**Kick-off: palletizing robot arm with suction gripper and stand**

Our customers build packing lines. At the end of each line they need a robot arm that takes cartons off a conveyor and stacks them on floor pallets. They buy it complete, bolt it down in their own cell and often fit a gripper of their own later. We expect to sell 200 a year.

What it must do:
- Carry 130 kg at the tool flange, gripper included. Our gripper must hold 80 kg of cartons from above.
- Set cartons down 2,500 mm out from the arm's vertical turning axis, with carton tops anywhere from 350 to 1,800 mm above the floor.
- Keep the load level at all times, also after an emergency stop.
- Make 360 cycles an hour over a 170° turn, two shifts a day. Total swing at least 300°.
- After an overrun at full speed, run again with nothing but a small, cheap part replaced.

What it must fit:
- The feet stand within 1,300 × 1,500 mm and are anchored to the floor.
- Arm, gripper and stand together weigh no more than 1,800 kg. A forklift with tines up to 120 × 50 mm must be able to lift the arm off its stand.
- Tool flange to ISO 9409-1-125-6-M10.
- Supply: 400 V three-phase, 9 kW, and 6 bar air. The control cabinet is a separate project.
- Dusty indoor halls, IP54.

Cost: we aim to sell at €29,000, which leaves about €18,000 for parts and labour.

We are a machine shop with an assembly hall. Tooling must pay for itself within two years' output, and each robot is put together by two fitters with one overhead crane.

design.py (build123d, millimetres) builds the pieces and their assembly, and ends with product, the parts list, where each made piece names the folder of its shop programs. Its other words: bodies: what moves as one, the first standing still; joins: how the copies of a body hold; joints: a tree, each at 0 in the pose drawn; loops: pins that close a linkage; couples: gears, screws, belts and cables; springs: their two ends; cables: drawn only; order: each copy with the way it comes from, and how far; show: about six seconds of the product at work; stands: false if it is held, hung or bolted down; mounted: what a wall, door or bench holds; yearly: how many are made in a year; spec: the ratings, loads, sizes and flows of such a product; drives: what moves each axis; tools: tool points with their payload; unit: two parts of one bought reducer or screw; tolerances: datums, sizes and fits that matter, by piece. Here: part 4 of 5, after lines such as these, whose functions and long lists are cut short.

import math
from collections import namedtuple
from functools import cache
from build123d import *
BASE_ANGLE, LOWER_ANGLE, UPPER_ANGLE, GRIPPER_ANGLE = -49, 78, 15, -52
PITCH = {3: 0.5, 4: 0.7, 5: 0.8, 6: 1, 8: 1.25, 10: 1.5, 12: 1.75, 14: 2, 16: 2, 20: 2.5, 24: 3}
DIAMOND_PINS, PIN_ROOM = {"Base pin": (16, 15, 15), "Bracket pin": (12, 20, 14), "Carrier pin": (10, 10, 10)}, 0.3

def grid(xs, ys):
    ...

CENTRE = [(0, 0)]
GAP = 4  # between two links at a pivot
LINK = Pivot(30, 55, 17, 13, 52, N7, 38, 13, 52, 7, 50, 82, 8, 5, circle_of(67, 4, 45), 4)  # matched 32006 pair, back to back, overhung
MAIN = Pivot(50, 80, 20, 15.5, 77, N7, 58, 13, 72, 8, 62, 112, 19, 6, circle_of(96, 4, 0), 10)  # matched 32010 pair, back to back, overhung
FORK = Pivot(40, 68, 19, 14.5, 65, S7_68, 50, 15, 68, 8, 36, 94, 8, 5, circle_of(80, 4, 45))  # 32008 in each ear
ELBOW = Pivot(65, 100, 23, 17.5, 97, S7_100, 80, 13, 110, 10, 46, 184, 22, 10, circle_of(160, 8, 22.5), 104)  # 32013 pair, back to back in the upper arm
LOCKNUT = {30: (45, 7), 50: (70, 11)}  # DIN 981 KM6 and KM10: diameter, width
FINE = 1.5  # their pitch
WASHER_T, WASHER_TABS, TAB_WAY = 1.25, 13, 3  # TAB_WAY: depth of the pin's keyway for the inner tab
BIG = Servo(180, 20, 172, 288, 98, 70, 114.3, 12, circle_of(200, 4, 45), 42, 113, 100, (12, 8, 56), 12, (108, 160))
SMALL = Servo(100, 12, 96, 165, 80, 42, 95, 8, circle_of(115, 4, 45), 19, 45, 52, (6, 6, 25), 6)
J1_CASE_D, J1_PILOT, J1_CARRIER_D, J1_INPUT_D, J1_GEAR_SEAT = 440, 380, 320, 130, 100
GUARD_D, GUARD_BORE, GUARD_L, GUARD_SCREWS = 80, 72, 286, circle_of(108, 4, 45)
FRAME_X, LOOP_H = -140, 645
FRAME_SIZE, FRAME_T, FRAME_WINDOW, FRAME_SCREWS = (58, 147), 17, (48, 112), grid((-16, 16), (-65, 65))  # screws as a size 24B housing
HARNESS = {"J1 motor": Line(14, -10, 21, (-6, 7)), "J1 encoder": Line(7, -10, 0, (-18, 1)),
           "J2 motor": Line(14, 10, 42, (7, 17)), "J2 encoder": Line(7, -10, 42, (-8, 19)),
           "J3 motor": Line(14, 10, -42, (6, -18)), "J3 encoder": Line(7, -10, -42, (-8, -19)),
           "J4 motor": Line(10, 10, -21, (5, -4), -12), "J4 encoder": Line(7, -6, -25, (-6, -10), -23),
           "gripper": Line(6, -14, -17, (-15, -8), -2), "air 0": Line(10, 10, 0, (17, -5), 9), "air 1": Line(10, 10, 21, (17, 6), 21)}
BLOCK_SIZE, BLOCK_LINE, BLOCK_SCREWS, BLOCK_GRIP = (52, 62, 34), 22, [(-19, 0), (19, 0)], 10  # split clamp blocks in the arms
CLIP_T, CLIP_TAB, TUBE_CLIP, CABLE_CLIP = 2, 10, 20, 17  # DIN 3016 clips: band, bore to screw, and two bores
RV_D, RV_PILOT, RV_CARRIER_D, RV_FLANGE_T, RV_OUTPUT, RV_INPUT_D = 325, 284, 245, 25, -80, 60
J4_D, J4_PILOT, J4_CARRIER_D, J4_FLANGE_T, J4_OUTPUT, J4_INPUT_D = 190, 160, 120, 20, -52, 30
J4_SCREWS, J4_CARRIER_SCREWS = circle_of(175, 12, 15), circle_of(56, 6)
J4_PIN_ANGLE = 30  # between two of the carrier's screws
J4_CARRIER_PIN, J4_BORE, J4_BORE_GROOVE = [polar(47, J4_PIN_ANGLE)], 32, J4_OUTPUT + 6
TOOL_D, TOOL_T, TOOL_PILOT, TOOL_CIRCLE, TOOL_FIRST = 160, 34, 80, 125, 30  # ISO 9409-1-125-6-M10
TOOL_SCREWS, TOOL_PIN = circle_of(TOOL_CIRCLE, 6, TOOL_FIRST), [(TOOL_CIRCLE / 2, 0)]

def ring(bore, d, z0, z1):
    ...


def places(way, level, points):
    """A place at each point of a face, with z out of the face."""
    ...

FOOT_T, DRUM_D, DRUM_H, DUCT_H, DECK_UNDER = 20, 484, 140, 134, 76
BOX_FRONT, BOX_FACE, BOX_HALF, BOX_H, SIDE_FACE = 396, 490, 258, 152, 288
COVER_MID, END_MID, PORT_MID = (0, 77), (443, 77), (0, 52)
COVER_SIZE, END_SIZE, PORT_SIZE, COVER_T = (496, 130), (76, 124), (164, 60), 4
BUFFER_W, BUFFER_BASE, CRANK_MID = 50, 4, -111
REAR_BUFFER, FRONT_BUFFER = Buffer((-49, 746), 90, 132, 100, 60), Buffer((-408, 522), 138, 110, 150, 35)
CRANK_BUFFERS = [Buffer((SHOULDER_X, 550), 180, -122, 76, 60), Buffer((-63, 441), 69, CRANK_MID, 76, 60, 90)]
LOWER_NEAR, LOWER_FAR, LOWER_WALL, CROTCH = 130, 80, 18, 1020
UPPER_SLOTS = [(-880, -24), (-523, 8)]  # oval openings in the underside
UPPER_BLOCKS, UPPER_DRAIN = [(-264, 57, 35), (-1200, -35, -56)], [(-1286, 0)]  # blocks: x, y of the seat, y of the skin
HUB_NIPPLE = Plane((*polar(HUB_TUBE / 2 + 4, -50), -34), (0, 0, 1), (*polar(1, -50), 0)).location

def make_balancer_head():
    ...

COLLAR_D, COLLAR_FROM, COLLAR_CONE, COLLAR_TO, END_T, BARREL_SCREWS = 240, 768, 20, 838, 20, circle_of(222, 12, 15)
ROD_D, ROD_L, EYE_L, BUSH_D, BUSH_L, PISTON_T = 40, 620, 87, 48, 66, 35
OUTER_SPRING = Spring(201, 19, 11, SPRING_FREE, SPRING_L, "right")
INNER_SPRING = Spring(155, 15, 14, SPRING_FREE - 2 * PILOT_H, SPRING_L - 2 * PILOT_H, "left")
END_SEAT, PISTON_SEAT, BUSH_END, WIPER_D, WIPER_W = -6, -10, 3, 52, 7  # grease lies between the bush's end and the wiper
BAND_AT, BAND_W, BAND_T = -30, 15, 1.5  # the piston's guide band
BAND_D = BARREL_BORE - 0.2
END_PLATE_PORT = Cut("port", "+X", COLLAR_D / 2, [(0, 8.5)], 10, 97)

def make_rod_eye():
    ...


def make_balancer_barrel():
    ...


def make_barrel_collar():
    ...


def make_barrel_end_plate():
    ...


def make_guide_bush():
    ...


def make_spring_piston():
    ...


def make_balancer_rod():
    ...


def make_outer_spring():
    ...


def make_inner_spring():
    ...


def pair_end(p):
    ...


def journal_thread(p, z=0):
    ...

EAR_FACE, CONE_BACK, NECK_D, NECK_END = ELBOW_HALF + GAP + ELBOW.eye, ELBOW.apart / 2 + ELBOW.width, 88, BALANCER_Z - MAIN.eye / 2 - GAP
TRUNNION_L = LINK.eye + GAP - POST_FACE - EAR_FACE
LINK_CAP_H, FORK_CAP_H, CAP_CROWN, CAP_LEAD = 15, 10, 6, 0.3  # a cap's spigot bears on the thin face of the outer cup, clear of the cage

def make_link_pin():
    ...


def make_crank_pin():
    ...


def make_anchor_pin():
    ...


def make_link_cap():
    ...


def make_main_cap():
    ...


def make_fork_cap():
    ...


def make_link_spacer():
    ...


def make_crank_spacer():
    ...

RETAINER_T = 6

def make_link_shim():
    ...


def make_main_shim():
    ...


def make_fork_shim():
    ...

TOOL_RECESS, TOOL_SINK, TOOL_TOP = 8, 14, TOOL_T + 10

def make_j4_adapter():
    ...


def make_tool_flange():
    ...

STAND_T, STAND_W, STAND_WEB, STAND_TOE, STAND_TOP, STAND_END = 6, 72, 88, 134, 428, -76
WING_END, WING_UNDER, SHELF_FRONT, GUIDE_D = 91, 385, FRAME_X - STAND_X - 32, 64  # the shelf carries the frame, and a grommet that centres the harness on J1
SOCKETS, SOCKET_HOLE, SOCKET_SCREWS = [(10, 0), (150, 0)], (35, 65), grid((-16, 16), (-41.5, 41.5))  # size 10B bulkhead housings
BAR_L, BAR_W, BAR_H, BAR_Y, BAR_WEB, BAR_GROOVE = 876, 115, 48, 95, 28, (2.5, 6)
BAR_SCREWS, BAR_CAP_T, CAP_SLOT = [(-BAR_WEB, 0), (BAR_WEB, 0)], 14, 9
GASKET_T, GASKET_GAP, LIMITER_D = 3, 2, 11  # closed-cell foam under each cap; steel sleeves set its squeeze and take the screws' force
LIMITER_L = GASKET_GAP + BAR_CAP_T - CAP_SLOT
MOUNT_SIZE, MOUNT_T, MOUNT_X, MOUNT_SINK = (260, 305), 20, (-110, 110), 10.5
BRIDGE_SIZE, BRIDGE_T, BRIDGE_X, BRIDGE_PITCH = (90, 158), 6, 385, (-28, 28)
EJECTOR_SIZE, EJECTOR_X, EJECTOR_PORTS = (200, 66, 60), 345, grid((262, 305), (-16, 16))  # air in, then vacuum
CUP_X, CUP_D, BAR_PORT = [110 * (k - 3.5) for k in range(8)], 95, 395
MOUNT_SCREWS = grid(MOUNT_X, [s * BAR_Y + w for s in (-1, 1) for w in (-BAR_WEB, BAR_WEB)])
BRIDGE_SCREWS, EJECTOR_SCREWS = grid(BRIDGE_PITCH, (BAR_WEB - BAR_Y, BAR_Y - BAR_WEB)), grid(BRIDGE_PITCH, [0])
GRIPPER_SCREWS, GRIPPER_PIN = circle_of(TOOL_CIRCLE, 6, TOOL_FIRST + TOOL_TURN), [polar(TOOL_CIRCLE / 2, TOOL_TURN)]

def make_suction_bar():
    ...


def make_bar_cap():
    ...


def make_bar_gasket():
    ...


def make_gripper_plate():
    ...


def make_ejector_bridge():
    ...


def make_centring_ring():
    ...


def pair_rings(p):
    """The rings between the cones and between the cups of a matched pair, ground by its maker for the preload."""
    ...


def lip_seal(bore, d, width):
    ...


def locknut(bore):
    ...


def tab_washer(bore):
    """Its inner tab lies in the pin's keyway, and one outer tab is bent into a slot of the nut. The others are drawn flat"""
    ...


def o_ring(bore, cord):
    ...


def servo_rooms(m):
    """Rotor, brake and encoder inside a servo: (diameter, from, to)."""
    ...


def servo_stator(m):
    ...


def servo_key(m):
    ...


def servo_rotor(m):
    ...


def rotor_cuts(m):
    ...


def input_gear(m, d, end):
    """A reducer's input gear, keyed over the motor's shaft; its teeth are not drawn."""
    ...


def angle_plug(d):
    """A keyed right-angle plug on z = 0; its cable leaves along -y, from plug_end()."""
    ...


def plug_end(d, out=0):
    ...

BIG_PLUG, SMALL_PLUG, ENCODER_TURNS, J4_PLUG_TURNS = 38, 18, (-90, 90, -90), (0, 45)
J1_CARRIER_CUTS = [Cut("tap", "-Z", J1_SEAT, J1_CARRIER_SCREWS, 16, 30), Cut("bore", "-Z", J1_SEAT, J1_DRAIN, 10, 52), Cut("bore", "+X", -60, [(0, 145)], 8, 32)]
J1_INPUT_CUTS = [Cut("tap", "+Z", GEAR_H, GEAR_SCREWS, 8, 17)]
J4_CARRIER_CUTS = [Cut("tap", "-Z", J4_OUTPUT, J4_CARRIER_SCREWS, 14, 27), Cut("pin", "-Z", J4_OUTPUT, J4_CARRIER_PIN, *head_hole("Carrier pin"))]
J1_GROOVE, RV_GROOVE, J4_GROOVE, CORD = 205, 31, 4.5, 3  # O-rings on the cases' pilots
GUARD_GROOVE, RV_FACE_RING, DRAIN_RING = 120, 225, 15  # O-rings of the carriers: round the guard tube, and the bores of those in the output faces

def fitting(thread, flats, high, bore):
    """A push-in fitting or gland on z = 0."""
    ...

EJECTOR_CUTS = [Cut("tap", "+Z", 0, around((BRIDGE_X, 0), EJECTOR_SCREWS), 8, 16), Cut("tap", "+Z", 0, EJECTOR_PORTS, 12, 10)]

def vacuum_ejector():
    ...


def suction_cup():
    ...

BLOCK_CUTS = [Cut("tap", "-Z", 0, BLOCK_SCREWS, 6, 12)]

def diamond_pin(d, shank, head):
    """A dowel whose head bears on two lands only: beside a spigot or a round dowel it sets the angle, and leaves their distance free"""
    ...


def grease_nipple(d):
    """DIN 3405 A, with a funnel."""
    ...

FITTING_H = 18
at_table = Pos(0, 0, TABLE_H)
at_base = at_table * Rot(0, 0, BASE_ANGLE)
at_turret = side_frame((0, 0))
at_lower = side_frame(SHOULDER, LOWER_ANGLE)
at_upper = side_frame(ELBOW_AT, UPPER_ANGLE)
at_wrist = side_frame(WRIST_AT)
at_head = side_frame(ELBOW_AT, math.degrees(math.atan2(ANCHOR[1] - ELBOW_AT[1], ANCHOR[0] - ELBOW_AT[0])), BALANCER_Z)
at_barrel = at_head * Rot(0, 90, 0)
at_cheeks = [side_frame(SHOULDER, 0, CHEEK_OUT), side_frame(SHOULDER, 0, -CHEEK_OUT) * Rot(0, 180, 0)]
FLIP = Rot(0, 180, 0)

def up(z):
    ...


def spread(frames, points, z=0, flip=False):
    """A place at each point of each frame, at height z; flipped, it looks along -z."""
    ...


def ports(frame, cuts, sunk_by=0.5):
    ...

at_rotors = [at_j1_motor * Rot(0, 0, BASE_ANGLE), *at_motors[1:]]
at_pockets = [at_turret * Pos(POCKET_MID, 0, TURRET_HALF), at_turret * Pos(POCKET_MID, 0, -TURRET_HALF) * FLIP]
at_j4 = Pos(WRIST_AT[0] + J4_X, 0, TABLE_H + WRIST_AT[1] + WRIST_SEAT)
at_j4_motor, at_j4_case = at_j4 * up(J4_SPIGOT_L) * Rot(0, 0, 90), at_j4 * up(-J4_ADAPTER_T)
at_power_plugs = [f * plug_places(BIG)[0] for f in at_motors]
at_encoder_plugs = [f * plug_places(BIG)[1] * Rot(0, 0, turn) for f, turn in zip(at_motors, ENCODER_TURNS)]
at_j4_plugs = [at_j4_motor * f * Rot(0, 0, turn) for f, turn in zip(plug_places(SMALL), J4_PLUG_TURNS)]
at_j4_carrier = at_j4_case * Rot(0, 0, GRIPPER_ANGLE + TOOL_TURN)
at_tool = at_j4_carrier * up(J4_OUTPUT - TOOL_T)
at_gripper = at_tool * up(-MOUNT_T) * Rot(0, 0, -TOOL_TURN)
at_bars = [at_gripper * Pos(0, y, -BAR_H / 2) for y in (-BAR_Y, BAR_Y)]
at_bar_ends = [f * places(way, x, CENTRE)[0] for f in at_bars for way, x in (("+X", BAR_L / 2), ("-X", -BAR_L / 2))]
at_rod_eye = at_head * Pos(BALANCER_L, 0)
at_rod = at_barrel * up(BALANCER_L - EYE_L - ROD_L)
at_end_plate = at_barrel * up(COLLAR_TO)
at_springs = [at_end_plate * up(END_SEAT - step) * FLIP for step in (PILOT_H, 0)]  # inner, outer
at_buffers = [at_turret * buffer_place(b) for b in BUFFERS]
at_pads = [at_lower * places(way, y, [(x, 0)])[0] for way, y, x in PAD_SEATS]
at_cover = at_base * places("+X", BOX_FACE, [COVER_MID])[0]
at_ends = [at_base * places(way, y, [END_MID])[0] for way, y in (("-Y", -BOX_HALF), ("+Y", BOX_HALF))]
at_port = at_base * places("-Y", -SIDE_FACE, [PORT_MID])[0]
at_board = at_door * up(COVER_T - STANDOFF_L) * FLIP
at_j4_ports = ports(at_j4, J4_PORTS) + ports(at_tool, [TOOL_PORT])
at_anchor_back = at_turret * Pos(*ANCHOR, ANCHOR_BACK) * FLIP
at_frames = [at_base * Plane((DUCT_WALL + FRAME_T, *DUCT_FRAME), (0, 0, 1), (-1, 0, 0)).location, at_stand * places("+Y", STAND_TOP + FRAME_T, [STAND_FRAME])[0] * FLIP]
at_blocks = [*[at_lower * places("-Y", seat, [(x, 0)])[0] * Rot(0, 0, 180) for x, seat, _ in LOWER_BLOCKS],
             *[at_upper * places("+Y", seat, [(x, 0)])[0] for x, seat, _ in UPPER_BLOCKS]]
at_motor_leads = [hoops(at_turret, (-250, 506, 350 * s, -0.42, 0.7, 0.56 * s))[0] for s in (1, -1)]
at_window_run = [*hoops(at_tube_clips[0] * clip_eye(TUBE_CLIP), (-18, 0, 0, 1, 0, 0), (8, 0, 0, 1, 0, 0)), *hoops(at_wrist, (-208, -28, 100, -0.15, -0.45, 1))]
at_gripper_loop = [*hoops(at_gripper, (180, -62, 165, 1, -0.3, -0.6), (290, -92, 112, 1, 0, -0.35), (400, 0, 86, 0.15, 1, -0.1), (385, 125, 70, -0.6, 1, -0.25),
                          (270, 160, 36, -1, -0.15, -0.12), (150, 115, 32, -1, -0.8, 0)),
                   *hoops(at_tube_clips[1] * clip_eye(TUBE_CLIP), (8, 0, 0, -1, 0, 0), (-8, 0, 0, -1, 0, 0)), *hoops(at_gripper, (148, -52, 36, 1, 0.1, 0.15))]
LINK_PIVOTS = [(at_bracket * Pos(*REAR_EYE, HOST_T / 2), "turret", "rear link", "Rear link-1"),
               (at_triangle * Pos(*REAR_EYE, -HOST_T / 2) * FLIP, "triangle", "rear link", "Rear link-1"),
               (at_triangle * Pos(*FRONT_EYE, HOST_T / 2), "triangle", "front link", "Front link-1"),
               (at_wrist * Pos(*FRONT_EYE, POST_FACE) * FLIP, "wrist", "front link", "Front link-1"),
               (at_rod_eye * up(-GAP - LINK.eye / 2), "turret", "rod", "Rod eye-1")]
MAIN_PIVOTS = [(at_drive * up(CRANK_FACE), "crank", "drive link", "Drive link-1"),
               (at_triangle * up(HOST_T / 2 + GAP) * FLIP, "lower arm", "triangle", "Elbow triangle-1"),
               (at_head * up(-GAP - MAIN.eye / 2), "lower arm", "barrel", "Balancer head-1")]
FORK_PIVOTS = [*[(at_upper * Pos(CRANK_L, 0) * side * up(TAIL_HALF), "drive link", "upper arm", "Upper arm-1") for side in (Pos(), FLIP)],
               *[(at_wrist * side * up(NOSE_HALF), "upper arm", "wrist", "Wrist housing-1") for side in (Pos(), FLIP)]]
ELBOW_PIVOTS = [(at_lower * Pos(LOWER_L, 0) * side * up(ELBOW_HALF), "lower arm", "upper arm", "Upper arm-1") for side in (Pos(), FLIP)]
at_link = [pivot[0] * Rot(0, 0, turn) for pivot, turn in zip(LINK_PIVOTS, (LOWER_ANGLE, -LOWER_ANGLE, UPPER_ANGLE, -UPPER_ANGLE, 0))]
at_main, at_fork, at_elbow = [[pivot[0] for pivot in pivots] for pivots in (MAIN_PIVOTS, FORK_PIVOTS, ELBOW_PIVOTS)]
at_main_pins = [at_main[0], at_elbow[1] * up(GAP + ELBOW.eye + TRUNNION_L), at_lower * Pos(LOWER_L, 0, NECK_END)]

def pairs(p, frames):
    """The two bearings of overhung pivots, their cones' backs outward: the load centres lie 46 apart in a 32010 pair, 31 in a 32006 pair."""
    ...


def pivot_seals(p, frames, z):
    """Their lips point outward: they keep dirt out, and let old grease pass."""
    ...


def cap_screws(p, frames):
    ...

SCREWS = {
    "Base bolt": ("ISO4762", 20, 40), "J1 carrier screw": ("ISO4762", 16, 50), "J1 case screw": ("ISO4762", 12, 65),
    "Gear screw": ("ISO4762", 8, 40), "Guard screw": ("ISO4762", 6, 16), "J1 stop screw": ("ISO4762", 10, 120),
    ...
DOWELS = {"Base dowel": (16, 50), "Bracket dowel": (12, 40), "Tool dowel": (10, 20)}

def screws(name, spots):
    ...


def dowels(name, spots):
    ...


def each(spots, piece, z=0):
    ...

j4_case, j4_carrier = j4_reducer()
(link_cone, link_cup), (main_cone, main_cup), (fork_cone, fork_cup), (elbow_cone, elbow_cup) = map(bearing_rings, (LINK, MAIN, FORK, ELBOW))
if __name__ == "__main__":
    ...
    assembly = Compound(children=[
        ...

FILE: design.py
        *each(at_fork, make_fork_shim(), GAP + FORK.eye),  # Fork shim
        *each(at_fork, make_fork_cap(), GAP + FORK.eye),  # Fork cap
        *screws("Fork cap screw", cap_screws(FORK, at_fork)),  # Fork cap screw
        *each(at_fork, grease_nipple(6), GAP + FORK.eye + FORK_CAP_H),  # Fork grease nipple
        at_main[0] * make_crank_pin(),  # Crank pin-1
        at_main[0] * make_crank_spacer(),  # Crank spacer-1
        *pivot_seals(MAIN, at_main, GAP),  # Main seal
        *each(pairs(MAIN, at_main), main_cone),  # Main bearing cone
        *each(pairs(MAIN, at_main), main_cup),  # Main bearing cup
        *each(at_main, pair_rings(MAIN)[0], MAIN.spacer_l + MAIN.width),  # Main cone ring
        *each(at_main, pair_rings(MAIN)[1], MAIN.spacer_l + MAIN.width),  # Main cup ring
        *each(at_main_pins, tab_washer(MAIN.bore), pair_end(MAIN)),  # Main tab washer
        *each(at_main_pins, locknut(MAIN.bore), pair_end(MAIN) + WASHER_T),  # Main locknut
        *each(at_main, make_main_shim(), GAP + MAIN.eye),  # Main shim
        *each(at_main, make_main_cap(), GAP + MAIN.eye),  # Main cap
        *screws("Main cap screw", cap_screws(MAIN, at_main)),  # Main cap screw
        *each(at_main, grease_nipple(6), GAP + MAIN.eye + MAIN.cap_t),  # Main grease nipple
        *each(at_link[:4], make_link_pin()),  # Link pin
        at_link[4] * make_anchor_pin(),  # Anchor pin-1
        *screws("Anchor screw", spread(at_anchor_back, CENTRE, RETAINER_T)),  # Anchor screw
        *each(at_link[:4], make_link_spacer()),  # Link spacer
        *pivot_seals(LINK, at_link, GAP),  # Link seal
        *each(pairs(LINK, at_link), link_cone),  # Link bearing cone
        *each(pairs(LINK, at_link), link_cup),  # Link bearing cup
        *each(at_link, pair_rings(LINK)[0], LINK.spacer_l + LINK.width),  # Link cone ring
        *each(at_link, pair_rings(LINK)[1], LINK.spacer_l + LINK.width),  # Link cup ring
        *each(at_link, tab_washer(LINK.bore), pair_end(LINK)),  # Link tab washer
        *each(at_link, locknut(LINK.bore), pair_end(LINK) + WASHER_T),  # Link locknut
        *each(at_link, make_link_shim(), GAP + LINK.eye),  # Link shim
        *each(at_link, make_link_cap(), GAP + LINK.eye),  # Link cap
        *screws("Link cap screw", cap_screws(LINK, at_link)),  # Link cap screw
        *each(at_link, grease_nipple(6), GAP + LINK.eye + LINK_CAP_H),  # Link grease nipple
        at_head * make_balancer_head(),  # Balancer head-1
        at_barrel * make_balancer_barrel(),  # Balancer barrel-1
        at_barrel * make_barrel_collar(),  # Barrel collar-1
        at_end_plate * make_barrel_end_plate(),  # Barrel end plate-1
        *screws("Barrel screw", spread(at_barrel, BARREL_SCREWS, COLLAR_TO + END_T - 9)),  # Barrel screw
        at_end_plate * up(BUSH_END - BUSH_L) * make_guide_bush(),  # Guide bush-1
        at_end_plate * up(END_T - WIPER_W) * lip_seal(ROD_D, WIPER_D, WIPER_W),  # Rod wiper-1
        *each(ports(at_end_plate, [END_PLATE_PORT], 0), grease_nipple(10)),  # Rod grease nipple
        at_springs[0] * make_inner_spring(),  # Inner spring-1
        at_springs[1] * make_outer_spring(),  # Outer spring-1
        at_rod * make_spring_piston(),  # Spring piston-1
        at_rod * up(BAND_AT) * ring(BAND_D - 2 * BAND_T, BAND_D, 0, BAND_W),  # Guide band-1
        *screws("Piston screw", spread(at_rod, CENTRE, -PISTON_T, True)),  # Piston screw
        at_rod * make_balancer_rod(),  # Balancer rod-1
        at_rod * up(ROD_L + 30) * ring(0, 20, -60, 0),  # Rod stud-1
        at_rod_eye * make_rod_eye(),  # Rod eye-1
        at_j4 * make_j4_adapter(),  # J4 adapter-1
        *screws("J4 grease plug", at_j4_ports),  # J4 grease plug
        at_j4 * up(-5) * FLIP * lip_seal(J4_INPUT_D, 45, 8),  # J4 lip seal-1
        at_j4_motor * servo_stator(SMALL),  # J4 servo stator-1
        at_j4_motor * servo_rotor(SMALL),  # J4 servo rotor-1
        at_j4_motor * ring(SMALL.shaft + 8.1, *servo_rooms(SMALL)[1]),  # J4 servo brake-1
        at_j4_motor * ring(SMALL.shaft + 8.1, *servo_rooms(SMALL)[2]),  # J4 servo encoder-1
        at_j4_motor * servo_key(SMALL),  # J4 servo key-1
        *each(at_j4_plugs, angle_plug(SMALL_PLUG)),  # J4 plug
        *screws("J4 motor screw", spread(at_j4_motor, SMALL.screws, SMALL.flange_t)),  # J4 motor screw
        at_j4_motor * input_gear(SMALL, J4_INPUT_D, 5),  # J4 reducer input-1
        *screws("J4 draw screw", spread(at_j4_motor, CENTRE, -SMALL.shaft_l - 5, True)),  # J4 draw screw
        at_j4_case * j4_case,  # J4 reducer case-1
        at_j4_carrier * j4_carrier,  # J4 reducer carrier-1
        at_j4_case * up(J4_GROOVE) * o_ring(J4_PILOT - 1.6 * CORD, CORD),  # J4 O-ring-1
        at_j4_case * up(J4_BORE_GROOVE) * o_ring(J4_BORE - 0.4 * CORD, CORD),  # J4 spigot O-ring-1
        *screws("J4 case screw", spread(at_j4_case, J4_SCREWS, -J4_FLANGE_T, True)),  # J4 case screw
        at_tool * make_tool_flange(),  # Tool flange-1
        *screws("Tool flange screw", spread(at_tool, J4_CARRIER_SCREWS, TOOL_RECESS + TOOL_SINK, True)),  # Tool flange screw
        at_tool * make_centring_ring(),  # Centring ring-1
        at_tool * Pos(*J4_CARRIER_PIN[0], TOOL_T) * Rot(0, 0, J4_PIN_ANGLE) * diamond_pin(*DIAMOND_PINS["Carrier pin"]),  # Carrier pin-1
        *dowels("Tool dowel", spread(at_tool, TOOL_PIN, -10)),  # Tool dowel
        at_gripper * make_gripper_plate(),  # Gripper plate-1

        *screws("Gripper screw", spread(at_gripper, GRIPPER_SCREWS, MOUNT_SINK, True)),  # Gripper screw
        *each(at_bars, make_suction_bar()),  # Suction bar
        *screws("Bar screw", spread(at_gripper, MOUNT_SCREWS, -BAR_H, True)),  # Bar screw
        *each(at_bar_ends, make_bar_gasket()),  # Bar gasket
        *each(at_bar_ends, make_bar_cap(), GASKET_GAP),  # Bar cap
        *each(spread(at_bar_ends, BAR_SCREWS), ring(8.4, LIMITER_D, 0, LIMITER_L)),  # Cap sleeve
        *screws("Bar cap screw", spread(at_bar_ends, BAR_SCREWS, LIMITER_L)),  # Bar cap screw
        *each(spread(at_bars, grid(CUP_X, [0]), -BAR_H / 2), suction_cup()),  # Suction cup
        at_gripper * Pos(BRIDGE_X, 0) * make_ejector_bridge(),  # Ejector bridge-1
        at_gripper * vacuum_ejector(),  # Vacuum ejector-1
        *screws("Bridge screw", spread(at_gripper * Pos(BRIDGE_X, 0), BRIDGE_SCREWS + EJECTOR_SCREWS, BRIDGE_T)),  # Bridge screw
        *each(spread(at_gripper, EJECTOR_PORTS + grid([BAR_PORT], (-BAR_Y, BAR_Y))), fitting(12, 19, FITTING_H, 7)),  # Vacuum fitting
    ])


# ---------------------------------------------------------------- the product
def copies(name, first, last=None):
    """Copies first to last of a piece; with one number, from 1."""
    return [f"{name}-{k}" for k in (range(first, last + 1) if last else range(1, first + 1))]


def nth(name, k, count):
    """The k-th set of count copies."""
    return copies(name, (k - 1) * count + 1, k * count)


def made(material, finish, *names):
    return {name: {"folder": name.lower().replace(" ", "_"), "material": material, "finish": finish} for name in names}


def bought(name, finish, grams, material="steel", **more):
    return {"bought": name, "finish": finish, "grams": grams, "material": material, **more}


def thread(male, d, z0, z1, pitch=None):
    return [{"male": male, "d": d, "pitch": pitch or PITCH[d], "from": [0, 0, z0], "to": [0, 0, z1]}]


def tapped(cuts):
    return [{"male": False, "d": cut.size, "pitch": PITCH[cut.size], "from": list(f.position), "to": list((f * up(-cut.depth)).position)}
            for cut in cuts if cut.kind == "tap" for f in places(cut.way, cut.level, cut.points)]


def point(frame, x=0, y=0, z=0):
    return list((frame * Pos(x, y, z)).position)


def along(frame, way=1):
    return list(frame.z_axis.direction * way)


def put(way, travel, *sets):
    """One step for each copy, or list of copies."""
    return [{"put": [s] if isinstance(s, str) else s, "from": list(way), "travel": travel} for s in sets]


def group(name, first, *steps):
    return [{"group": name, "steps": [{"put": [first] if isinstance(first, str) else first}, *sum(steps, [])]}]


WHITE, BLACK, YELLOW, RED = "#ecebf2 paint", "#14161f paint", "#e3e27a plastic", "#e8354f plastic"
SERVO = "AC servo motor 180 flange 400 V 5.5 kW 26 N m at 2000 rpm, top speed 3500 rpm, brake 24 V 44 N m, multi-turn absolute encoder, thermal protector"
J4_SERVO = "AC servo motor 100 flange 400 V 1.5 kW 4.8 N m at 3000 rpm, top speed 5000 rpm, brake 24 V 8 N m, multi-turn absolute encoder, thermal protector"
RV_320C, RV_320E, RV_40E = "hollow cycloidal reducer RV-320C, ratio 35.61", "cycloidal reducer RV-320E, ratio 171", "cycloidal reducer RV-40E, ratio 81"
CONNECTOR = "heavy-duty connector size 10B, 500 V 40 A modular inserts, with hood and locking lever"
PIVOT_KINDS = {"Link": (LINK, LINK_PIVOTS, "32006", 170), "Main": (MAIN, MAIN_PIVOTS, "32010", 370),
               "Fork": (FORK, FORK_PIVOTS, "32008", 270), "Elbow": (ELBOW, ELBOW_PIVOTS, "32013", 620)}
PIECES = {
    **made("cast iron", WHITE, "Base", "Turret", "Motor adapter", "Motor flange"),
    **made("ductile iron", WHITE, "Link bracket", "Crank", "Drive link", "Rear link", "Front link", "Elbow triangle", "Rod eye"),
    **made("aluminium A356", WHITE, "Lower arm", "Upper arm", "Wrist housing"),  # the foundry treats them to T6 before they are machined
    **made("cast steel", WHITE, "Balancer head"),
    **made("mild steel S235", WHITE, "Table top", "Table foot", "Table leg", "Short rail", "Long rail", "Table beam", "Hose bracket",
           "Balancer barrel", "Barrel collar", "Barrel end plate", "Stop block"),
    **made("structural steel S355", WHITE, "Stop dog"),
    **made("mild steel S235", BLACK, "Pocket plate", "Pocket tube", "Pocket gusset"),
    **made("mild steel S235", "zinc steel", "Connector cover", "End cover", "Air port cover", "Battery door", "Guard tube", "Guard flange", "Table hatch",
           "Harness bracket"),
    **made("stainless steel 304", "stainless steel", *[f"{kind} shim" for kind in PIVOT_KINDS]),
    **made("alloy steel 42CrMo4", "steel", "Centre gear", "Pinion", "Tail shaft", "Wrist shaft", "Anchor pin"),
    **made("alloy steel 42CrMo4", "blackened steel", "J1 stop pin"),
    **made("alloy steel 42CrMo4", WHITE, "Link pin", "Crank pin", "Triangle trunnion", "Elbow flange", "Elbow shaft"),
    **made("steel C45", "blackened steel", "Link spacer", "Crank spacer", "Fork spacer", "Elbow spacer", "Elbow sleeve", "Pinion retainer", "Centring ring"),
    **made("steel C45", "zinc steel", "Tool flange"),
    **made("hardened shaft steel", "chrome", "Balancer rod"),
    **made("ductile iron", "steel", "Spring piston"),
    **made("spring steel", "blackened steel", "Outer spring", "Inner spring"),
    **made("phosphor bronze", "bronze", "Guide bush"),
    **made("aluminium 6061-T6", WHITE, "Link cap", "Main cap", "Fork cap", "J4 adapter"),
    **made("aluminium 6061-T6", "aluminium", "Gripper plate", "Ejector bridge"),
    **made("aluminium 6063-T6", "aluminium", "Suction bar"),
    **made("acetal (POM)", "#5fe39a plastic", "Bar cap"),
    **made("foam", "black rubber", "Bar gasket"),
    **made("FR4", "green plastic", "Backup board"),
    **{name: {"bought": f"{standard} M{d}x{length}"} for name, (standard, d, length) in SCREWS.items()},
    **{name: {"bought": f"ISO2338 {d}x{length}"} for name, (d, length) in DOWELS.items()},
    "Servo stator": bought(SERVO, BLACK, 16000), "Servo rotor": bought(SERVO, "steel", 8000, threads=tapped(rotor_cuts(BIG))),
    "Servo brake": bought(SERVO, "steel", 3200), "Servo encoder": bought(SERVO, "black plastic", 300),
    "Power plug": bought(SERVO, BLACK, 250), "Encoder plug": bought(SERVO, "aluminium", 60),
    "J4 servo stator": bought(J4_SERVO, BLACK, 3600), "J4 servo rotor": bought(J4_SERVO, "steel", 1400, threads=tapped(rotor_cuts(SMALL))),
    "J4 servo brake": bought(J4_SERVO, "steel", 600), "J4 servo encoder": bought(J4_SERVO, "black plastic", 120), "J4 plug": bought(J4_SERVO, BLACK, 60),
    "Servo key": bought("parallel key DIN 6885 A 12x8x56", "steel", 40), "J4 servo key": bought("parallel key DIN 6885 A 6x6x25", "steel", 7),
    "J1 reducer case": bought(RV_320C, WHITE, 33000), "J1 reducer carrier": bought(RV_320C, "steel", 46500, threads=tapped(J1_CARRIER_CUTS)),
    "J1 reducer input": bought(RV_320C, "steel", 8500, threads=tapped(J1_INPUT_CUTS)),
    "Shoulder reducer case": bought(RV_320E, "steel", 14500), "Shoulder reducer carrier": bought(RV_320E, "steel", 28500),
    "Shoulder reducer input": bought(RV_320E, "steel", 1300),
    "J4 reducer case": bought(RV_40E, WHITE, 4700), "J4 reducer carrier": bought(RV_40E, "steel", 4400, threads=tapped(J4_CARRIER_CUTS)),
    "J4 reducer input": bought(RV_40E, "steel", 140),
    **{f"{name} O-ring": bought(f"O-ring NBR {bore} x {CORD}", "black rubber", round(bore / 36, 1), "rubber NBR") for name, bore in (
        ("J1", J1_PILOT - 5), ("Shoulder", RV_PILOT - 5), ("J4", J4_PILOT - 5), ("Guard", GUARD_D - 1), ("Shoulder face", RV_FACE_RING),
        ("J4 spigot", J4_BORE - 1), ("Drain", DRAIN_RING))},
    **{f"{name} lip seal": bought(f"shaft seal DIN 3760 NBR {size}", "black rubber", grams, "rubber NBR")
       for name, size, grams in (("J1", "80x100x10", 45), ("Shoulder", "60x80x8", 30), ("J4", "30x45x8", 12))},
    "J1 stop buffer": bought("polyurethane tube 80 x 60, 30 long, 92 Shore A", YELLOW, 70, "TPU"),
    **{name: bought(f"polyurethane buffer rail {BUFFER_W} x {b.high} on a steel base, {b.long} long, {shore} Shore A", YELLOW, grams, "TPU")
       for name, b, shore, grams in (("Rear stop buffer", REAR_BUFFER, 90, 450), ("Front stop buffer", FRONT_BUFFER, 85, 490), ("Stop buffer", CRANK_BUFFERS[0], 90, 340))},
    "Buffer pad": bought("polyurethane buffer pad 90 x 60 x 18 with steel insert", YELLOW, 140, "TPU"),
    "Base socket": bought(CONNECTOR, "grey paint", 220, "aluminium"), "Connector hood": bought(CONNECTOR, "grey paint", 320, "aluminium"),
    "Grommet": bought("rubber grommet 10 x 16 x 4", "black rubber", 2, "rubber"),
    "Tube grommet": bought("rubber edge grommet for tube 80 x 4", "black rubber", 9, "rubber"),
    "Guide grommet": bought(f"rubber grommet {GUIDE_D - 6} x {GUIDE_D} x {STAND_T}", "black rubber", 14, "rubber"),
    "Entry grommet": bought("rubber edge grommet strip, 240 long", "white rubber", 8, "rubber"),
    "Entry frame": bought("split cable entry frame size 24 with ten slit strain-relief inserts, IP54", "black plastic", 130, "PA6"),
    "Clamp block": bought("split cable clamp block for five lines, with rubber inserts and two M6 nuts", "black plastic", 110, "PA6", threads=tapped(BLOCK_CUTS)),
    **{name: bought(f"rubber-lined clip DIN 3016, bore {d}, band 15", "zinc steel", 12) for name, d in (("Tube clip", TUBE_CLIP), ("Cable clip", CABLE_CLIP))},
    **{name: bought(f"cable tie PA66, 7.6 wide, {colour}", f"{colour} plastic", 2, "PA6") for name, colour in (("Tube tie", "white"), ("Cable tie", "black"))},
    **{name: bought(f"diamond locating pin {d} x {shank + head}, hardened, shank p6, lands e7", "steel", d * d * (shank + head) // 180)
       for name, (d, shank, head) in DIAMOND_PINS.items()},
    "Rod wiper": bought(f"metal-cased rod wiper NBR {ROD_D}x{WIPER_D}x{WIPER_W}", "black rubber", 14, "rubber NBR"),
    "Guide band": bought(f"piston guide band, bronze-filled PTFE tape {BAND_W} x {BAND_T}, cut from the roll", "brown plastic", 45, "PTFE", flexible=True),
    "Rod grease nipple": bought("grease nipple DIN 3405 A M10", "zinc steel", 7, threads=thread(True, 10, 0, -9)),
    "Earth lug": bought("ring terminal DIN 46234 M6, 6 mm2, tinned", "zinc steel", 2, "copper"),
    "Cap sleeve": bought("knurled compression limiter for M8, 11 x 7", "zinc steel", 2),
    "Standoff": {"bought": "STANDOFF M3x10"}, "Rod stud": {"bought": "ROD M20x60"},
    "Air elbow": bought("push-in bulkhead elbow M16 for tube 10", "#2a2f55 plastic", 45, "brass", threads=thread(True, 16, 0, -14)),
    "Vacuum fitting": bought("push-in fitting M12 for tube 10", "white plastic", 20, "brass", threads=thread(True, 12, 0, -8)),
    "Vacuum ejector": bought("multi-stage vacuum ejector, 6 bar, with 24 V suction and blow-off valves and vacuum switch", "black plastic", 1100, "aluminium", threads=tapped(EJECTOR_CUTS)),
    "Suction cup": bought("bellows suction cup 95, polyurethane, stem M12 with self-closing flow valve", "#0a8f4d plastic", 85, "rubber", threads=thread(True, 12, 0, 8))}
for kind, (p, _, number, grams) in PIVOT_KINDS.items():
    for part, share in (("cone", 0.65), ("cup", 0.35)):
        PIECES[f"{kind} bearing {part}"] = bought(f"taper roller bearing {number} {p.bore}x{p.outer}x{p.width}", "steel", round(share * grams))
    PIECES[f"{kind} seal"] = bought(f"shaft seal DIN 3760 NBR {p.spacer_d}x{p.seal_d}x{p.seal_w}", "black rubber", p.seal_d // 4, "rubber NBR")
    PIECES[f"{kind} grease nipple"] = bought("grease nipple DIN 3405 A M6", "zinc steel", 2, threads=thread(True, 6, 0, -5))
    if p.bore in LOCKNUT:
        for part, d in (("cone", p.bore), ("cup", p.outer)):
            PIECES[f"{kind} {part} ring"] = bought(f"{part} spacer, sold with the matched pair {number}/DB", "steel", round(d * p.apart / 11))
        PIECES[f"{kind} tab washer"] = bought(f"tab washer DIN 5406 MB{p.bore // 5}", "steel", round(p.bore / 3.5))
        PIECES[f"{kind} locknut"] = bought(f"slotted locknut DIN 981 KM{p.bore // 5} M{p.bore}x{FINE}", "steel", p.bore ** 2 // 20, threads=thread(False, p.bore, 0, LOCKNUT[p.bore][1], FINE))
for name, p, z in (("Link pin", LINK, 0), ("Anchor pin", LINK, 0), ("Crank pin", MAIN, 0), ("Triangle trunnion", MAIN, TRUNNION_L), ("Elbow shaft", MAIN, NECK_END)):
    PIECES[name]["threads"] = [journal_thread(p, z)]
for name in ("Shoulder case screw", "Cover screw", "Door screw", "Socket screw", "Pocket bolt"):
    PIECES[name]["finish"] = "zinc steel"
for name in (*[f"{kind} cap screw" for kind in PIVOT_KINDS], "Hose bracket screw", "Block screw"):
    PIECES[name].update(finish=WHITE, bought=PIECES[name]["bought"] + " with thread lock")
for name in ("Draw screw", "J4 draw screw", "Piston screw", "Pocket bolt", "Bar cap screw", "Rod stud", "Gear screw", "Barrel screw", "Pad screw", "Bar screw", "Bridge screw",
             "Anchor screw", "J1 stop screw", "Frame screw", "Harness bracket screw", "Clip screw", "Buffer screw"):
    PIECES[name]["bought"] += " with thread lock"
for name in ("Tool flange screw", "Elbow tie screw"):
    PIECES[name]["bought"] += " class 12.9 with thread lock"
PIECES["Dog bolt"].update(finish=WHITE, bought=PIECES["Dog bolt"]["bought"] + " class 10.9 with thread lock")
for name in ("Grease plug", "J4 grease plug"):
    PIECES[name].update(finish=WHITE, bought=PIECES[name]["bought"] + " with thread sealant")


def servo(k):
    return [f"Servo {part}-{k}" for part in ("stator", "brake", "encoder", "rotor")]


J4_MOTOR = [f"J4 servo {part}-1" for part in ("stator", "brake", "encoder", "rotor")]
STOP_BUFFERS = ["Rear stop buffer-1", "Front stop buffer-1", *copies("Stop buffer", 2)]
SPRINGS = {"Inner spring-1": INNER_SPRING, "Outer spring-1": OUTER_SPRING}
BODIES = {
    "base": ["Base-1"],
    "turret": ["Turret-1", "J1 reducer case-1", "J1 O-ring-1", "J1 lip seal-1", "Motor adapter-1", "Link bracket-1", "Anchor pin-1", "Link pin-1", "Link spacer-1",
               "Pinion retainer-2", "Anchor screw-1", "Harness bracket-1", "Entry frame-2", *nth("Frame screw", 2, 4), "Grease plug-1", *copies("Grease plug", 3, 6),
               *STOP_BUFFERS, "Stop dog-1", "Bracket dowel-1", "Bracket pin-1", "Guide grommet-1",
               *[c for name, count in (("J1 case screw", 16), ("Pocket plate", 2), ("Pocket tube", 4), ("Pocket gusset", 4), ("Pocket bolt", 4), ("Buffer screw", 8),
                                       ("Adapter screw", 4), ("Servo stator", 3), ("Servo brake", 3), ("Servo encoder", 3), ("Motor screw", 12), ("Power plug", 3),
                                       ("Encoder plug", 3), ("Shoulder reducer case", 2), ("Shoulder O-ring", 2), ("Motor flange", 2), ("Shoulder lip seal", 2),
                                       ("Shoulder case screw", 32), ("Bracket screw", 4), ("Dog bolt", 4), ("Harness bracket screw", 2), ("Cable tie", 2))
                 for c in copies(name, count)]],
    "J1 gear": ["J1 reducer input-1", "Centre gear-1", *copies("Gear screw", 6)],
    "J1 rotor": ["Servo rotor-1", "Servo key-1", "Pinion-1", "Pinion retainer-1", "Draw screw-1"],
    "J2 rotor": ["Servo rotor-2", "Servo key-2", "Shoulder reducer input-1", "Draw screw-2"],
    "J3 rotor": ["Servo rotor-3", "Servo key-3", "Shoulder reducer input-2", "Draw screw-3"],
    "lower arm": ["Lower arm-1", "Shoulder reducer carrier-1", "Shoulder face O-ring-1", *nth("Shoulder carrier screw", 1, 12), *copies("Stop block", 2), *copies("Stop block screw", 6),
                  *copies("Buffer pad", 2), *copies("Pad screw", 4), "Elbow flange-1", "Triangle trunnion-1", "Elbow shaft-1", "Elbow sleeve-1", *copies("Elbow spacer", 2),
                  "Elbow tie screw-1", *copies("Elbow shim", 2), *copies("Elbow cap screw", 16), *copies("Clamp block", 2), *copies("Block screw", 4)],
    "crank": ["Crank-1", "Shoulder reducer carrier-2", "Shoulder face O-ring-2", *nth("Shoulder carrier screw", 2, 12), "Crank pin-1", "Crank spacer-1"],
    "drive link": ["Drive link-1", "Tail shaft-1", "Fork spacer-1"],
    "upper arm": ["Upper arm-1", "Elbow grease nipple-1", "Wrist shaft-1", "Fork spacer-2", *copies("Clamp block", 3, 4), *copies("Block screw", 5, 8), "Hose bracket-1",
                  *copies("Hose bracket screw", 2), *copies("Air elbow", 2), "Entry grommet-1", *copies("Tube tie", 3)],
    "rear link": ["Rear link-1"], "front link": ["Front link-1"],
    "triangle": ["Elbow triangle-1", *copies("Link pin", 2, 3), *copies("Link spacer", 2, 3)],
    "wrist": ["Wrist housing-1", "Link pin-4", "Link spacer-4", "J4 adapter-1", "J4 lip seal-1", *J4_MOTOR[:3], *copies("J4 plug", 2), *copies("J4 motor screw", 4),
              "J4 reducer case-1", "J4 O-ring-1", *copies("J4 case screw", 12), "J4 grease plug-1", "Tube clip-1", "Cable clip-1", *copies("Clip screw", 2), "Tube tie-4"],
    "J4 rotor": ["J4 servo rotor-1", "J4 servo key-1", "J4 reducer input-1", "J4 draw screw-1"],
    "gripper": ["Tool flange-1", "J4 reducer carrier-1", "J4 spigot O-ring-1", "J4 grease plug-2", "Centring ring-1", "Carrier pin-1", "Tool dowel-1", "Gripper plate-1",
                "Ejector bridge-1", "Vacuum ejector-1", "Tube clip-2", "Clip screw-3", *copies("Tube tie", 5, 6),
                *[c for name, count in (("Tool flange screw", 6), ("Gripper screw", 6), ("Suction bar", 2), ("Bar screw", 8), ("Bar cap", 4), ("Bar cap screw", 8),
                                        ("Bar gasket", 4), ("Cap sleeve", 8), ("Suction cup", 16), ("Bridge screw", 6), ("Vacuum fitting", 6)) for c in copies(name, count)]],
    "barrel": ["Balancer head-1", "Balancer barrel-1", "Barrel collar-1", "Barrel end plate-1", *copies("Barrel screw", 12), "Guide bush-1", "Rod wiper-1",
               "Rod grease nipple-1", *SPRINGS],
    "rod": ["Balancer rod-1", "Spring piston-1", "Guide band-1", "Piston screw-1", "Rod stud-1", "Rod eye-1"]}

# All welds are MAG fillet welds
JOINS = [*[[c, "Table top-1", "weld"] for c in (*copies("Table leg", 4), *copies("Short rail", 2), *copies("Long rail", 2), "Table beam-1")],
         *[[f"Table foot-{k}", f"Table leg-{k}", "weld"] for k in range(1, 5)],
         *[[rail, f"Table leg-{k}", "weld"] for k in range(1, 5) for rail in (f"Short rail-{2 - k % 2}", f"Long rail-{(k + 1) // 2}")],
         *[[f"Pocket {part}-{k}", f"Pocket plate-{(k + 1) // 2}", "weld"] for part in ("tube", "gusset") for k in range(1, 5)],
         *[["Table beam-1", rail, "weld"] for rail in copies("Short rail", 2)],
         ["Guard tube-1", "Guard flange-1", "weld"], ["Balancer head-1", "Balancer barrel-1", "weld"], ["Barrel collar-1", "Balancer barrel-1", "weld"],
         *[[a, b, "press"] for a, b in (("Rod wiper-1", "Barrel end plate-1"), ("Wrist shaft-1", "Upper arm-1"), ("Tail shaft-1", "Drive link-1"), ("Anchor pin-1", "Turret-1"),
                                        ("Guide bush-1", "Barrel end plate-1"), ("J1 lip seal-1", "Turret-1"), ("Shoulder lip seal-1", "Motor flange-1"),
                                        ("Shoulder lip seal-2", "Motor flange-2"), ("J4 lip seal-1", "J4 adapter-1"), ("Tool dowel-1", "Gripper plate-1"),
                                        ("Carrier pin-1", "Tool flange-1"), ("Crank pin-1", "Crank-1"), ("Entry grommet-1", "Upper arm-1"))],
         *[[c, "Guard tube-1", "press"] for c in copies("Tube grommet", 2)],
         *[[f"{name} {kind}-1", host, "press"] for name, host in (("Base", "Table top-1"), ("Bracket", "Turret-1")) for kind in ("dowel", "pin")],
         *[[f"Cap sleeve-{k}", f"Bar cap-{(k + 1) // 2}", "press"] for k in range(1, 9)],
         *[[cone, f"{shaft} shaft-1", "press"] for k, shaft in enumerate(("Tail", "Wrist"), 1) for cone in nth("Fork bearing cone", k, 2)],
         *[[c, "Battery door-1", "press"] for c in copies("Standoff", 4)]]
for kind, (p, pivots, *_) in PIVOT_KINDS.items():
    overhung = p.bore in LOCKNUT
    for k, (_, pin_body, eye_body, eye) in enumerate(pivots, 1):
        BODIES[pin_body] += nth(f"{kind} bearing cone", k, 1 + overhung) + [f"{kind} {part}-{k}" for part in ("cone ring", "tab washer", "locknut")] * overhung
        BODIES[eye_body] += nth(f"{kind} bearing cup", k, 1 + overhung) + [f"{kind} cup ring-{k}"] * overhung + [f"{kind} seal-{k}"]
        if p is not ELBOW:
            BODIES[eye_body] += [f"{kind} shim-{k}", f"{kind} cap-{k}", *nth(f"{kind} cap screw", k, len(p.screws)), f"{kind} grease nipple-{k}"]
        JOINS += [[c, eye, "press"] for c in (f"{kind} seal-{k}", *nth(f"{kind} bearing cup", k, 1 + overhung))]


def fill_eye(kind, k, *spacer):
    """On the bench: the inner cone is laid in an overhung pivot's eye and both cups are pressed in over it; the seal is pressed in from behind."""
    face, (inner, outer) = PIVOT_KINDS[kind][1][k - 1][0], nth(f"{kind} bearing cup", k, 2)
    return (put(along(face), 80, f"{kind} bearing cone-{2 * k - 1}", inner, f"{kind} cup ring-{k}", outer)
            + put(along(face, -1), 30, f"{kind} seal-{k}", *spacer))


def close_pivot(kind, k):
    """On the robot: the steps that fill and shut an overhung eye, or shut a fork's ear."""
    p, pivots, *_ = PIVOT_KINDS[kind]
    stack = [f"{kind} cone ring-{k}", f"{kind} bearing cone-{2 * k}", f"{kind} tab washer-{k}", f"{kind} locknut-{k}"] if p.bore in LOCKNUT else []
    return put(along(pivots[k - 1][0]), 80, *stack, f"{kind} shim-{k}", f"{kind} cap-{k}", nth(f"{kind} cap screw", k, len(p.screws)), f"{kind} grease nipple-{k}")


def close_fork(k):
    """Both cones are pressed on while both ears are open: a C-frame press has its anvil on the shaft's other end. The cups go in chilled."""
    near, far = 2 * k - 1, 2 * k
    return [*put(NEAR, 80, f"Fork seal-{near}", [f"Fork bearing cone-{near}", f"Fork bearing cup-{near}"]),
            *put(FAR, 80, f"Fork spacer-{k}", f"Fork seal-{far}", [f"Fork bearing cone-{far}", f"Fork bearing cup-{far}"]),
            *close_pivot("Fork", near), *close_pivot("Fork", far)]


def elbow_bearing(k):
    return put(along(at_elbow[k - 1]), 50, [f"Elbow bearing cone-{k}", f"Elbow bearing cup-{k}"], f"Elbow spacer-{k}", f"Elbow seal-{k}")


def elbow_ear(k, cap):
    return put(along(at_elbow[k - 1]), 70, f"Elbow shim-{k}", cap, nth("Elbow cap screw", k, len(ELBOW.screws)))


def draw_in(k, arm, *path):
    """A clamp block, along a path in its arm, and its screws."""
    return [{"put": [f"Clamp block-{k}"], "path": [list((arm * Pos(*move)).position - arm.position) for move in path]},
            *put(along(at_blocks[k - 1], -1), 40, nth("Block screw", k, 2))]


def pin_link(k):
    return put(along(at_link[k - 1], -1), 105, f"Link pin-{k}") + close_pivot("Link", k)


def shoulder_drive(k):
    out, back, side = along(at_cheeks[k - 1]), along(at_cheeks[k - 1], -1), at_cheeks[k - 1].x_axis.direction
    return [*group(f"J{k + 1} reducer", [f"Shoulder reducer case-{k}", f"Shoulder reducer carrier-{k}"], put(back, 20, f"Shoulder face O-ring-{k}")),
            *put(out, 140, f"@J{k + 1} reducer", nth("Shoulder carrier screw", k, 12), f"Shoulder O-ring-{k}",
                 f"Motor flange-{k}", nth("Shoulder case screw", k, 16), f"Shoulder lip seal-{k}", nth("Grease plug", k + 1, 2)),
            *group(f"J{k + 1} motor", servo(k + 1), put(side, 20, f"Servo key-{k + 1}"), put(back, 120, f"Shoulder reducer input-{k}", f"Draw screw-{k + 1}")),
            *put(out, 300, f"@J{k + 1} motor", nth("Motor screw", k + 1, 4)), *put(BELOW, 25, [f"Power plug-{k + 1}", f"Encoder plug-{k + 1}"])]


def fork_pocket(k):
    out = along(at_pockets[k - 1])
    return [*group(f"fork pocket {k}", f"Pocket plate-{k}", put(out, 100, nth("Pocket tube", k, 2), nth("Pocket gusset", k, 2))),
            *put(out, 60, f"@fork pocket {k}", nth("Pocket bolt", k, 2))]


ABOVE, BELOW, NEAR, FAR, FRONT, REAR = (0, 0, 1), (0, 0, -1), (0, -1, 0), (0, 1, 0), (-1, 0, 0), (1, 0, 0)
ROD_OUT, ROD_IN = along(at_barrel), along(at_barrel, -1)
MIDDLE_CUPS = copies("Suction cup", 4, 5) + copies("Suction cup", 12, 13)  # they cover four of the gripper's screws
ORDER = [
    {"put": copies("Table foot", 4)},
    *put(ABOVE, 160, copies("Table leg", 4), copies("Short rail", 2), copies("Long rail", 2), "Table beam-1", "Table top-1"),
    *group("guard", "Guard tube-1", put(BELOW, 30, "Guard flange-1", "Tube grommet-1")),
    *group("waist", ["J1 reducer case-1", "J1 reducer carrier-1", "J1 reducer input-1"],
           put(ABOVE, 150, "J1 O-ring-1", "Centre gear-1", copies("Gear screw", 6), "Turret-1"),
           put(BELOW, 100, copies("J1 case screw", 16), "Guard O-ring-1", "Drain O-ring-1"), put(ABOVE, 30, "Grease plug-1")),
    *put(ABOVE, 180, ["Base dowel-1", "Base pin-1"], "Base-1", copies("Base bolt", 8), "J1 stop buffer-1", "J1 stop pin-1", "J1 stop screw-1", "@waist"),
    *put(BELOW, 400, copies("J1 carrier screw", 12), "@guard", copies("Guard screw", 4), "Grease plug-2", "Table hatch-1", copies("Hatch screw", 6)),
    *put(ABOVE, 40, "J1 lip seal-1", "Tube grommet-2", "Harness bracket-1", copies("Harness bracket screw", 2), "Guide grommet-1", "Entry frame-2", nth("Frame screw", 2, 4)),
    *put(along(at_cover), 160, "Entry frame-1", nth("Frame screw", 1, 4)),
    *[step for k, (name, f) in enumerate(zip(STOP_BUFFERS, at_buffers), 1) for step in put(along(f), 80, name, nth("Buffer screw", k, 2))],
    *put(REAR, 60, "Stop dog-1", copies("Dog bolt", 4)),
    *put(NEAR, 60, "Anchor pin-1"), *put(FAR, 60, "Pinion retainer-2", "Anchor screw-1"), *put(ABOVE, 110, "Motor adapter-1", copies("Adapter screw", 4)),
    *group("J1 motor", servo(1), put(at_rotors[0].x_axis.direction, 20, "Servo key-1"), put(BELOW, 120, "Pinion-1", "Pinion retainer-1", "Draw screw-1")),
    *put(ABOVE, 300, "@J1 motor", nth("Motor screw", 1, 4)), *put(FRONT, 25, "Encoder plug-1"),
    {"put": ["Power plug-1"], "path": [[-15, 0, 0], [0, 160, 0], [0, 0, 450]]},
    *group("crank", "Crank-1", put(FAR, 200, "Crank pin-1")), *put(ABOVE, 450, "@crank"), *shoulder_drive(2),
    *group("lower arm", "Lower arm-1", put(NEAR, 70, copies("Stop block", 2), copies("Stop block screw", 6)),
           *[put(along(f), 30, f"Buffer pad-{k}", nth("Pad screw", k, 2)) for k, f in enumerate(at_pads, 1)]),
    *put(ABOVE, 450, "@lower arm"), *shoulder_drive(1), *draw_in(1, at_lower, (0, -65), (740, 0)), *draw_in(2, at_lower, (0, -65), (260, 0)),
    *put(FAR, 70, ["Bracket dowel-1", "Bracket pin-1"], "Link bracket-1", copies("Bracket screw", 4)),
    *group("drive link", "Drive link-1", fill_eye("Main", 1, "Crank spacer-1")), *put(NEAR, 80, "@drive link"), *close_pivot("Main", 1),
    *group("upper arm", "Upper arm-1", elbow_bearing(1), put(FAR, 150, "Elbow sleeve-1"), elbow_bearing(2), put(along(at_upper * HUB_NIPPLE), 60, "Elbow grease nipple-1")),
    *put(ABOVE, 250, "@upper arm"), *elbow_ear(1, "Elbow flange-1"), *elbow_ear(2, "Triangle trunnion-1"),
    *put(NEAR, 310, "Elbow shaft-1", "Tail shaft-1"), *put(FAR, 140, "Elbow tie screw-1"), *close_fork(1),
    *draw_in(3, at_upper, (0, 10), (UPPER_SLOTS[1][0] - UPPER_BLOCKS[0][0], 0), (0, -120)),
    *draw_in(4, at_upper, (0, 40), (UPPER_SLOTS[0][0] - UPPER_BLOCKS[1][0], 0), (0, -90)),
    *put(FRONT, 160, "Wrist housing-1"), *put(NEAR, 210, "Wrist shaft-1"), *close_fork(2),
    *put(ABOVE, 40, ["Tube clip-1", "Cable clip-1"], copies("Clip screw", 2)),
    *group("front link", "Front link-1", fill_eye("Link", 3, "Link spacer-3"), fill_eye("Link", 4, "Link spacer-4")),
    *group("rear link", "Rear link-1", fill_eye("Link", 1, "Link spacer-1"), fill_eye("Link", 2, "Link spacer-2")),
    *group("levelling", "Elbow triangle-1", fill_eye("Main", 2), put(FAR, 110, "Link pin-3"), put(NEAR, 70, "@front link"), close_pivot("Link", 3)),
    *put(FAR, 80, "@levelling"), *close_pivot("Main", 2), *pin_link(4),
    *put(REAR, 120, "@rear link"), *pin_link(1), *pin_link(2),
    *put(at_upper.y_axis.direction, 30, "Hose bracket-1", copies("Hose bracket screw", 2), copies("Air elbow", 2), "Entry grommet-1"),
    *group("J4 cartridge", J4_MOTOR, put(FAR, 20, "J4 servo key-1"), put(BELOW, 70, "J4 reducer input-1", "J4 draw screw-1", "J4 adapter-1", "J4 lip seal-1"),
           put(ABOVE, 200, copies("J4 motor screw", 4)), put(FAR, 20, "J4 grease plug-1")),
    *group("J4 reducer", ["J4 reducer case-1", "J4 reducer carrier-1"], put(ABOVE, 20, "J4 O-ring-1"), put(BELOW, 20, "J4 spigot O-ring-1")),
    *group("tool flange", "Tool flange-1", put(ABOVE, 20, "Carrier pin-1"), put(BELOW, 20, "J4 grease plug-2")),
    *put(BELOW, 230, "@J4 cartridge", "@J4 reducer", copies("J4 case screw", 12), "@tool flange", copies("Tool flange screw", 6)), *put(REAR, 20, copies("J4 plug", 2)),
    *group("barrel", "Balancer barrel-1", put(ROD_IN, 30, "Balancer head-1"), put(ROD_OUT, 50, "Barrel collar-1"), fill_eye("Main", 3)),
    *group("rod eye", "Rod eye-1", fill_eye("Link", 5)),
    *group("rod guide", "Barrel end plate-1", put(ROD_IN, 80, "Guide bush-1"), put(ROD_OUT, 20, "Rod wiper-1"), put(FAR, 20, "Rod grease nipple-1")),
    # The balancer is closed in a press, and a split spacer on its rod holds the springs while it is fitted or changed
    *group("balancer", "Balancer rod-1", put(ROD_IN, 80, "Spring piston-1", "Piston screw-1"), [{"put": ["Guide band-1"], "in_place": "wound"}],
           put(ROD_OUT, 650, *SPRINGS, "@rod guide"), put(ROD_IN, 680, "@barrel"), put(ROD_OUT, 50, copies("Barrel screw", 12), "Rod stud-1", "@rod eye")),
    *put(NEAR, 80, "@balancer"), *close_pivot("Main", 3), *close_pivot("Link", 5),
    *fork_pocket(1), *fork_pocket(2),
    *put(along(at_cover), 40, "Connector cover-1", copies("Cover screw", 10), copies("Base socket", 2), copies("Socket screw", 8), "Earth lug-1", "Earth screw-1"),
    *put(ABOVE, 30, "Earth lug-2", "Earth screw-2"),
    *group("door", "Battery door-1", put(along(at_cover), 20, copies("Standoff", 4)), put(along(at_board), 20, "Backup board-1", copies("Board screw", 4))),
    *put(along(at_cover), 40, "@door", copies("Door screw", 4), copies("Connector hood", 2)),
    *put(along(at_ends[0]), 20, "End cover-1", copies("Cover screw", 11, 14)), *put(along(at_ends[1]), 20, "End cover-2", copies("Cover screw", 15, 18)),
    *put(along(at_port), 20, "Air port cover-1", copies("Cover screw", 19, 22), copies("Grommet", 2)),
    *group("suction head", "Ejector bridge-1", put(BELOW, 100, copies("Suction bar", 2), "Vacuum ejector-1", [c for c in copies("Suction cup", 16) if c not in MIDDLE_CUPS]),
           put(ABOVE, 30, copies("Bridge screw", 6), copies("Vacuum fitting", 6)),
           *[put(along(f), 30, f"Bar gasket-{k}", f"Bar cap-{k}", nth("Cap sleeve", k, 2), nth("Bar cap screw", k, 2)) for k, f in enumerate(at_bar_ends, 1)]),
    *group("gripper", "Gripper plate-1", put(ABOVE, 30, "Centring ring-1", "Tool dowel-1", "Tube clip-2", "Clip screw-3"), put(BELOW, 90, "@suction head", copies("Bar screw", 8))),
    *put(BELOW, 160, "@gripper", copies("Gripper screw", 6), MIDDLE_CUPS),
    {"put": copies("Tube tie", 6) + copies("Cable tie", 2), "in_place": "tied"}]


# ---------------------------------------------------------------- cables and air tubes
def via(body, frame, *spots):
    """Stations of a cable on a body: (x, y, z), with or without its heading."""
    return [[body, point(frame, *s[:3]), list((frame * Pos(*s[3:])).position - frame.position) if s[3:] else None] for s in spots]


def cable(d, finish, *stations):
    through = [list(s) for s in sum(stations, [])]
    for before, station, after in zip(through, through[1:], through[2:]):
        here = Vector(station[1])
        station[2] = station[2] or list((here - Vector(before[1])).normalized() + (Vector(after[1]) - here).normalized())
    return {"d": d, "finish": finish, "through": [[body, at, list(Vector(way).normalized())] for body, at, way in through]}


def bundled(body, frames, right, down=0):
    """Stations of one line of a bundle."""
    return [station for f in frames for station in via(body, f, (right, down, 0, 0, 0, 1))]


def in_guard(name):
    row, slot = HARNESS[name].tube
    return row, -slot

def through_waist(name):
    """Up the guard tube, over the loop and down through the turret's frame; the lines are laid without twist at the middle of J1's range."""
    (x, y), line = in_guard(name), HARNESS[name]
    down = FRAME_X - line.row
    return (via("base", at_base, (x, y, DECK_UNDER, 0, 0, 1)) + via("turret", at_table * Rot(0, 0, 0.4 * BASE_ANGLE), (x, y, STAND_TOP, 0, 0, 1))
            + via("turret", at_table, (x, y, LOOP_H, 0, 0, 1), (FRAME_X / 2, 0.6 * y - 0.4 * line.slot, LOOP_H + x - FRAME_X / 2, -1, 0, 0), (down, -line.slot, LOOP_H - 30, 0, 0, -1))
            + via("turret", at_frames[1], *[(line.row, -line.slot, z, 0, 0, 1) for z in (0, FRAME_T)]))


SOCKET_BACK = BOX_FACE + COVER_T - 14


def from_socket(k, place, name):
    """From a place on a socket's back through the base's frame and along the duct."""
    y, z, line, (tube_x, tube_y) = SOCKETS[k][0], COVER_MID[1] + place, HARNESS[name], in_guard(name)
    across_the_box = [(432 + line.slot / 3, y - 50, z - 12, 0, -1, 0)] * k
    return (via("base", at_base, (SOCKET_BACK, y, z, -1, 0, 0), *across_the_box)
            + via("base", at_frames[0], *[(line.row, -line.slot, depth, 0, 0, 1) for depth in (0, 2 * FRAME_T)])
            + via("base", at_base, *[(x, tube_y, 24 + tube_x, -1, 0, 0) for x in (180, 56)]) + through_waist(name))


def into_plug(body, frame, d):
    return via(body, frame, (*plug_end(d), 0, 1, 0))


def through_block(body, k, lane):
    return via(body, at_blocks[k], *[(s * BLOCK_SIZE[0] / 2, -lane, BLOCK_LINE, -1, 0, 0) for s in (1, -1)])


def up_the_arms(name):
    """From the turret's frame into the lower arm's hub and across its axis, so that J2 asks for little length; up that arm, and round the front of the elbow's tube."""
    (_, row, slot, _, lane), bow = HARNESS[name], 46
    return (via("turret", at_turret, (FRAME_X - bow, STAND_TOP - bow + row, slot, -1, 0, 0), (FRAME_X - 2 * bow + row, STAND_TOP, slot, 0, 1, 0), (-218, 610, lane, -0.4, 0.9, 0))
            + via("lower arm", at_lower, (0, 0, lane)) + through_block("lower arm", 0, lane) + through_block("lower arm", 1, lane)
            + via("lower arm", at_lower, (CROTCH, 30, lane, 1, 0, 0)) + via("upper arm", at_upper, (-76, -28, lane, -0.1, 1, 0)))


def round_the_nose(lane):
    """From the last clamp block in a slack bow over the tube of the wrist's shaft."""
    return (through_block("upper arm", 3, lane) + via("upper arm", at_upper, (-1280, 30, lane, -0.5, 1, 0))
            + via("wrist", at_wrist, (-15, 68, lane, -1, -0.3, 0)))


def to_the_wrist(k, place, name):
    lane = HARNESS[name].lane
    bow = [(-64, 60, lane), (-54, 140, lane, 0, 1, 0), (-115, 200, lane, -1, 0, 0), (-178, 138, lane, -0.1, -1, 0)]  # slack for the elbow
    return (from_socket(k, place, name) + up_the_arms(name) + via("upper arm", at_upper, *bow) + through_block("upper arm", 2, lane)
            + via("upper arm", at_upper, (-700, 50, lane)) + round_the_nose(lane))


def to_the_gripper(right, down=0):
    return bundled("wrist", at_window_run, right, down) + bundled("gripper", at_gripper_loop, right, down)


def shoulder_cables(k):
    """From under the turret's frame out through the cheek's window to the motor of J2 (k = 1) or J3."""
    s, tie = 3 - 2 * k, [at_motor_leads[k - 1] * up(z) for z in (-8, 8)]
    return [cable(14, "#d9d6de rubber", from_socket(0, 7 * s + 19, f"J{k + 1} motor"),
                  via("turret", at_turret, (-158, 376, 94 * s, -0.2, 0, s), (-174, 398, 185 * s, 0, 0.15, s), (-176, 405, 245 * s)),
                  bundled("turret", tie, 0, 3.2), into_plug("turret", at_power_plugs[k], BIG_PLUG)),
            cable(7, "black rubber", from_socket(1, -20 * s - 6, f"J{k + 1} encoder"),
                  via("turret", at_turret, (-142, 398, 72 * s, -0.5, 0, s), (-174, 418, 170 * s, 0, 0, s), (-176, 420, 242 * s)), bundled("turret", tie, 0, -6.7),
                  via("turret", at_turret, (-250, 562, 450 * s), (-222, 645, 580 * s)), into_plug("turret", at_encoder_plugs[k], SMALL_PLUG))]
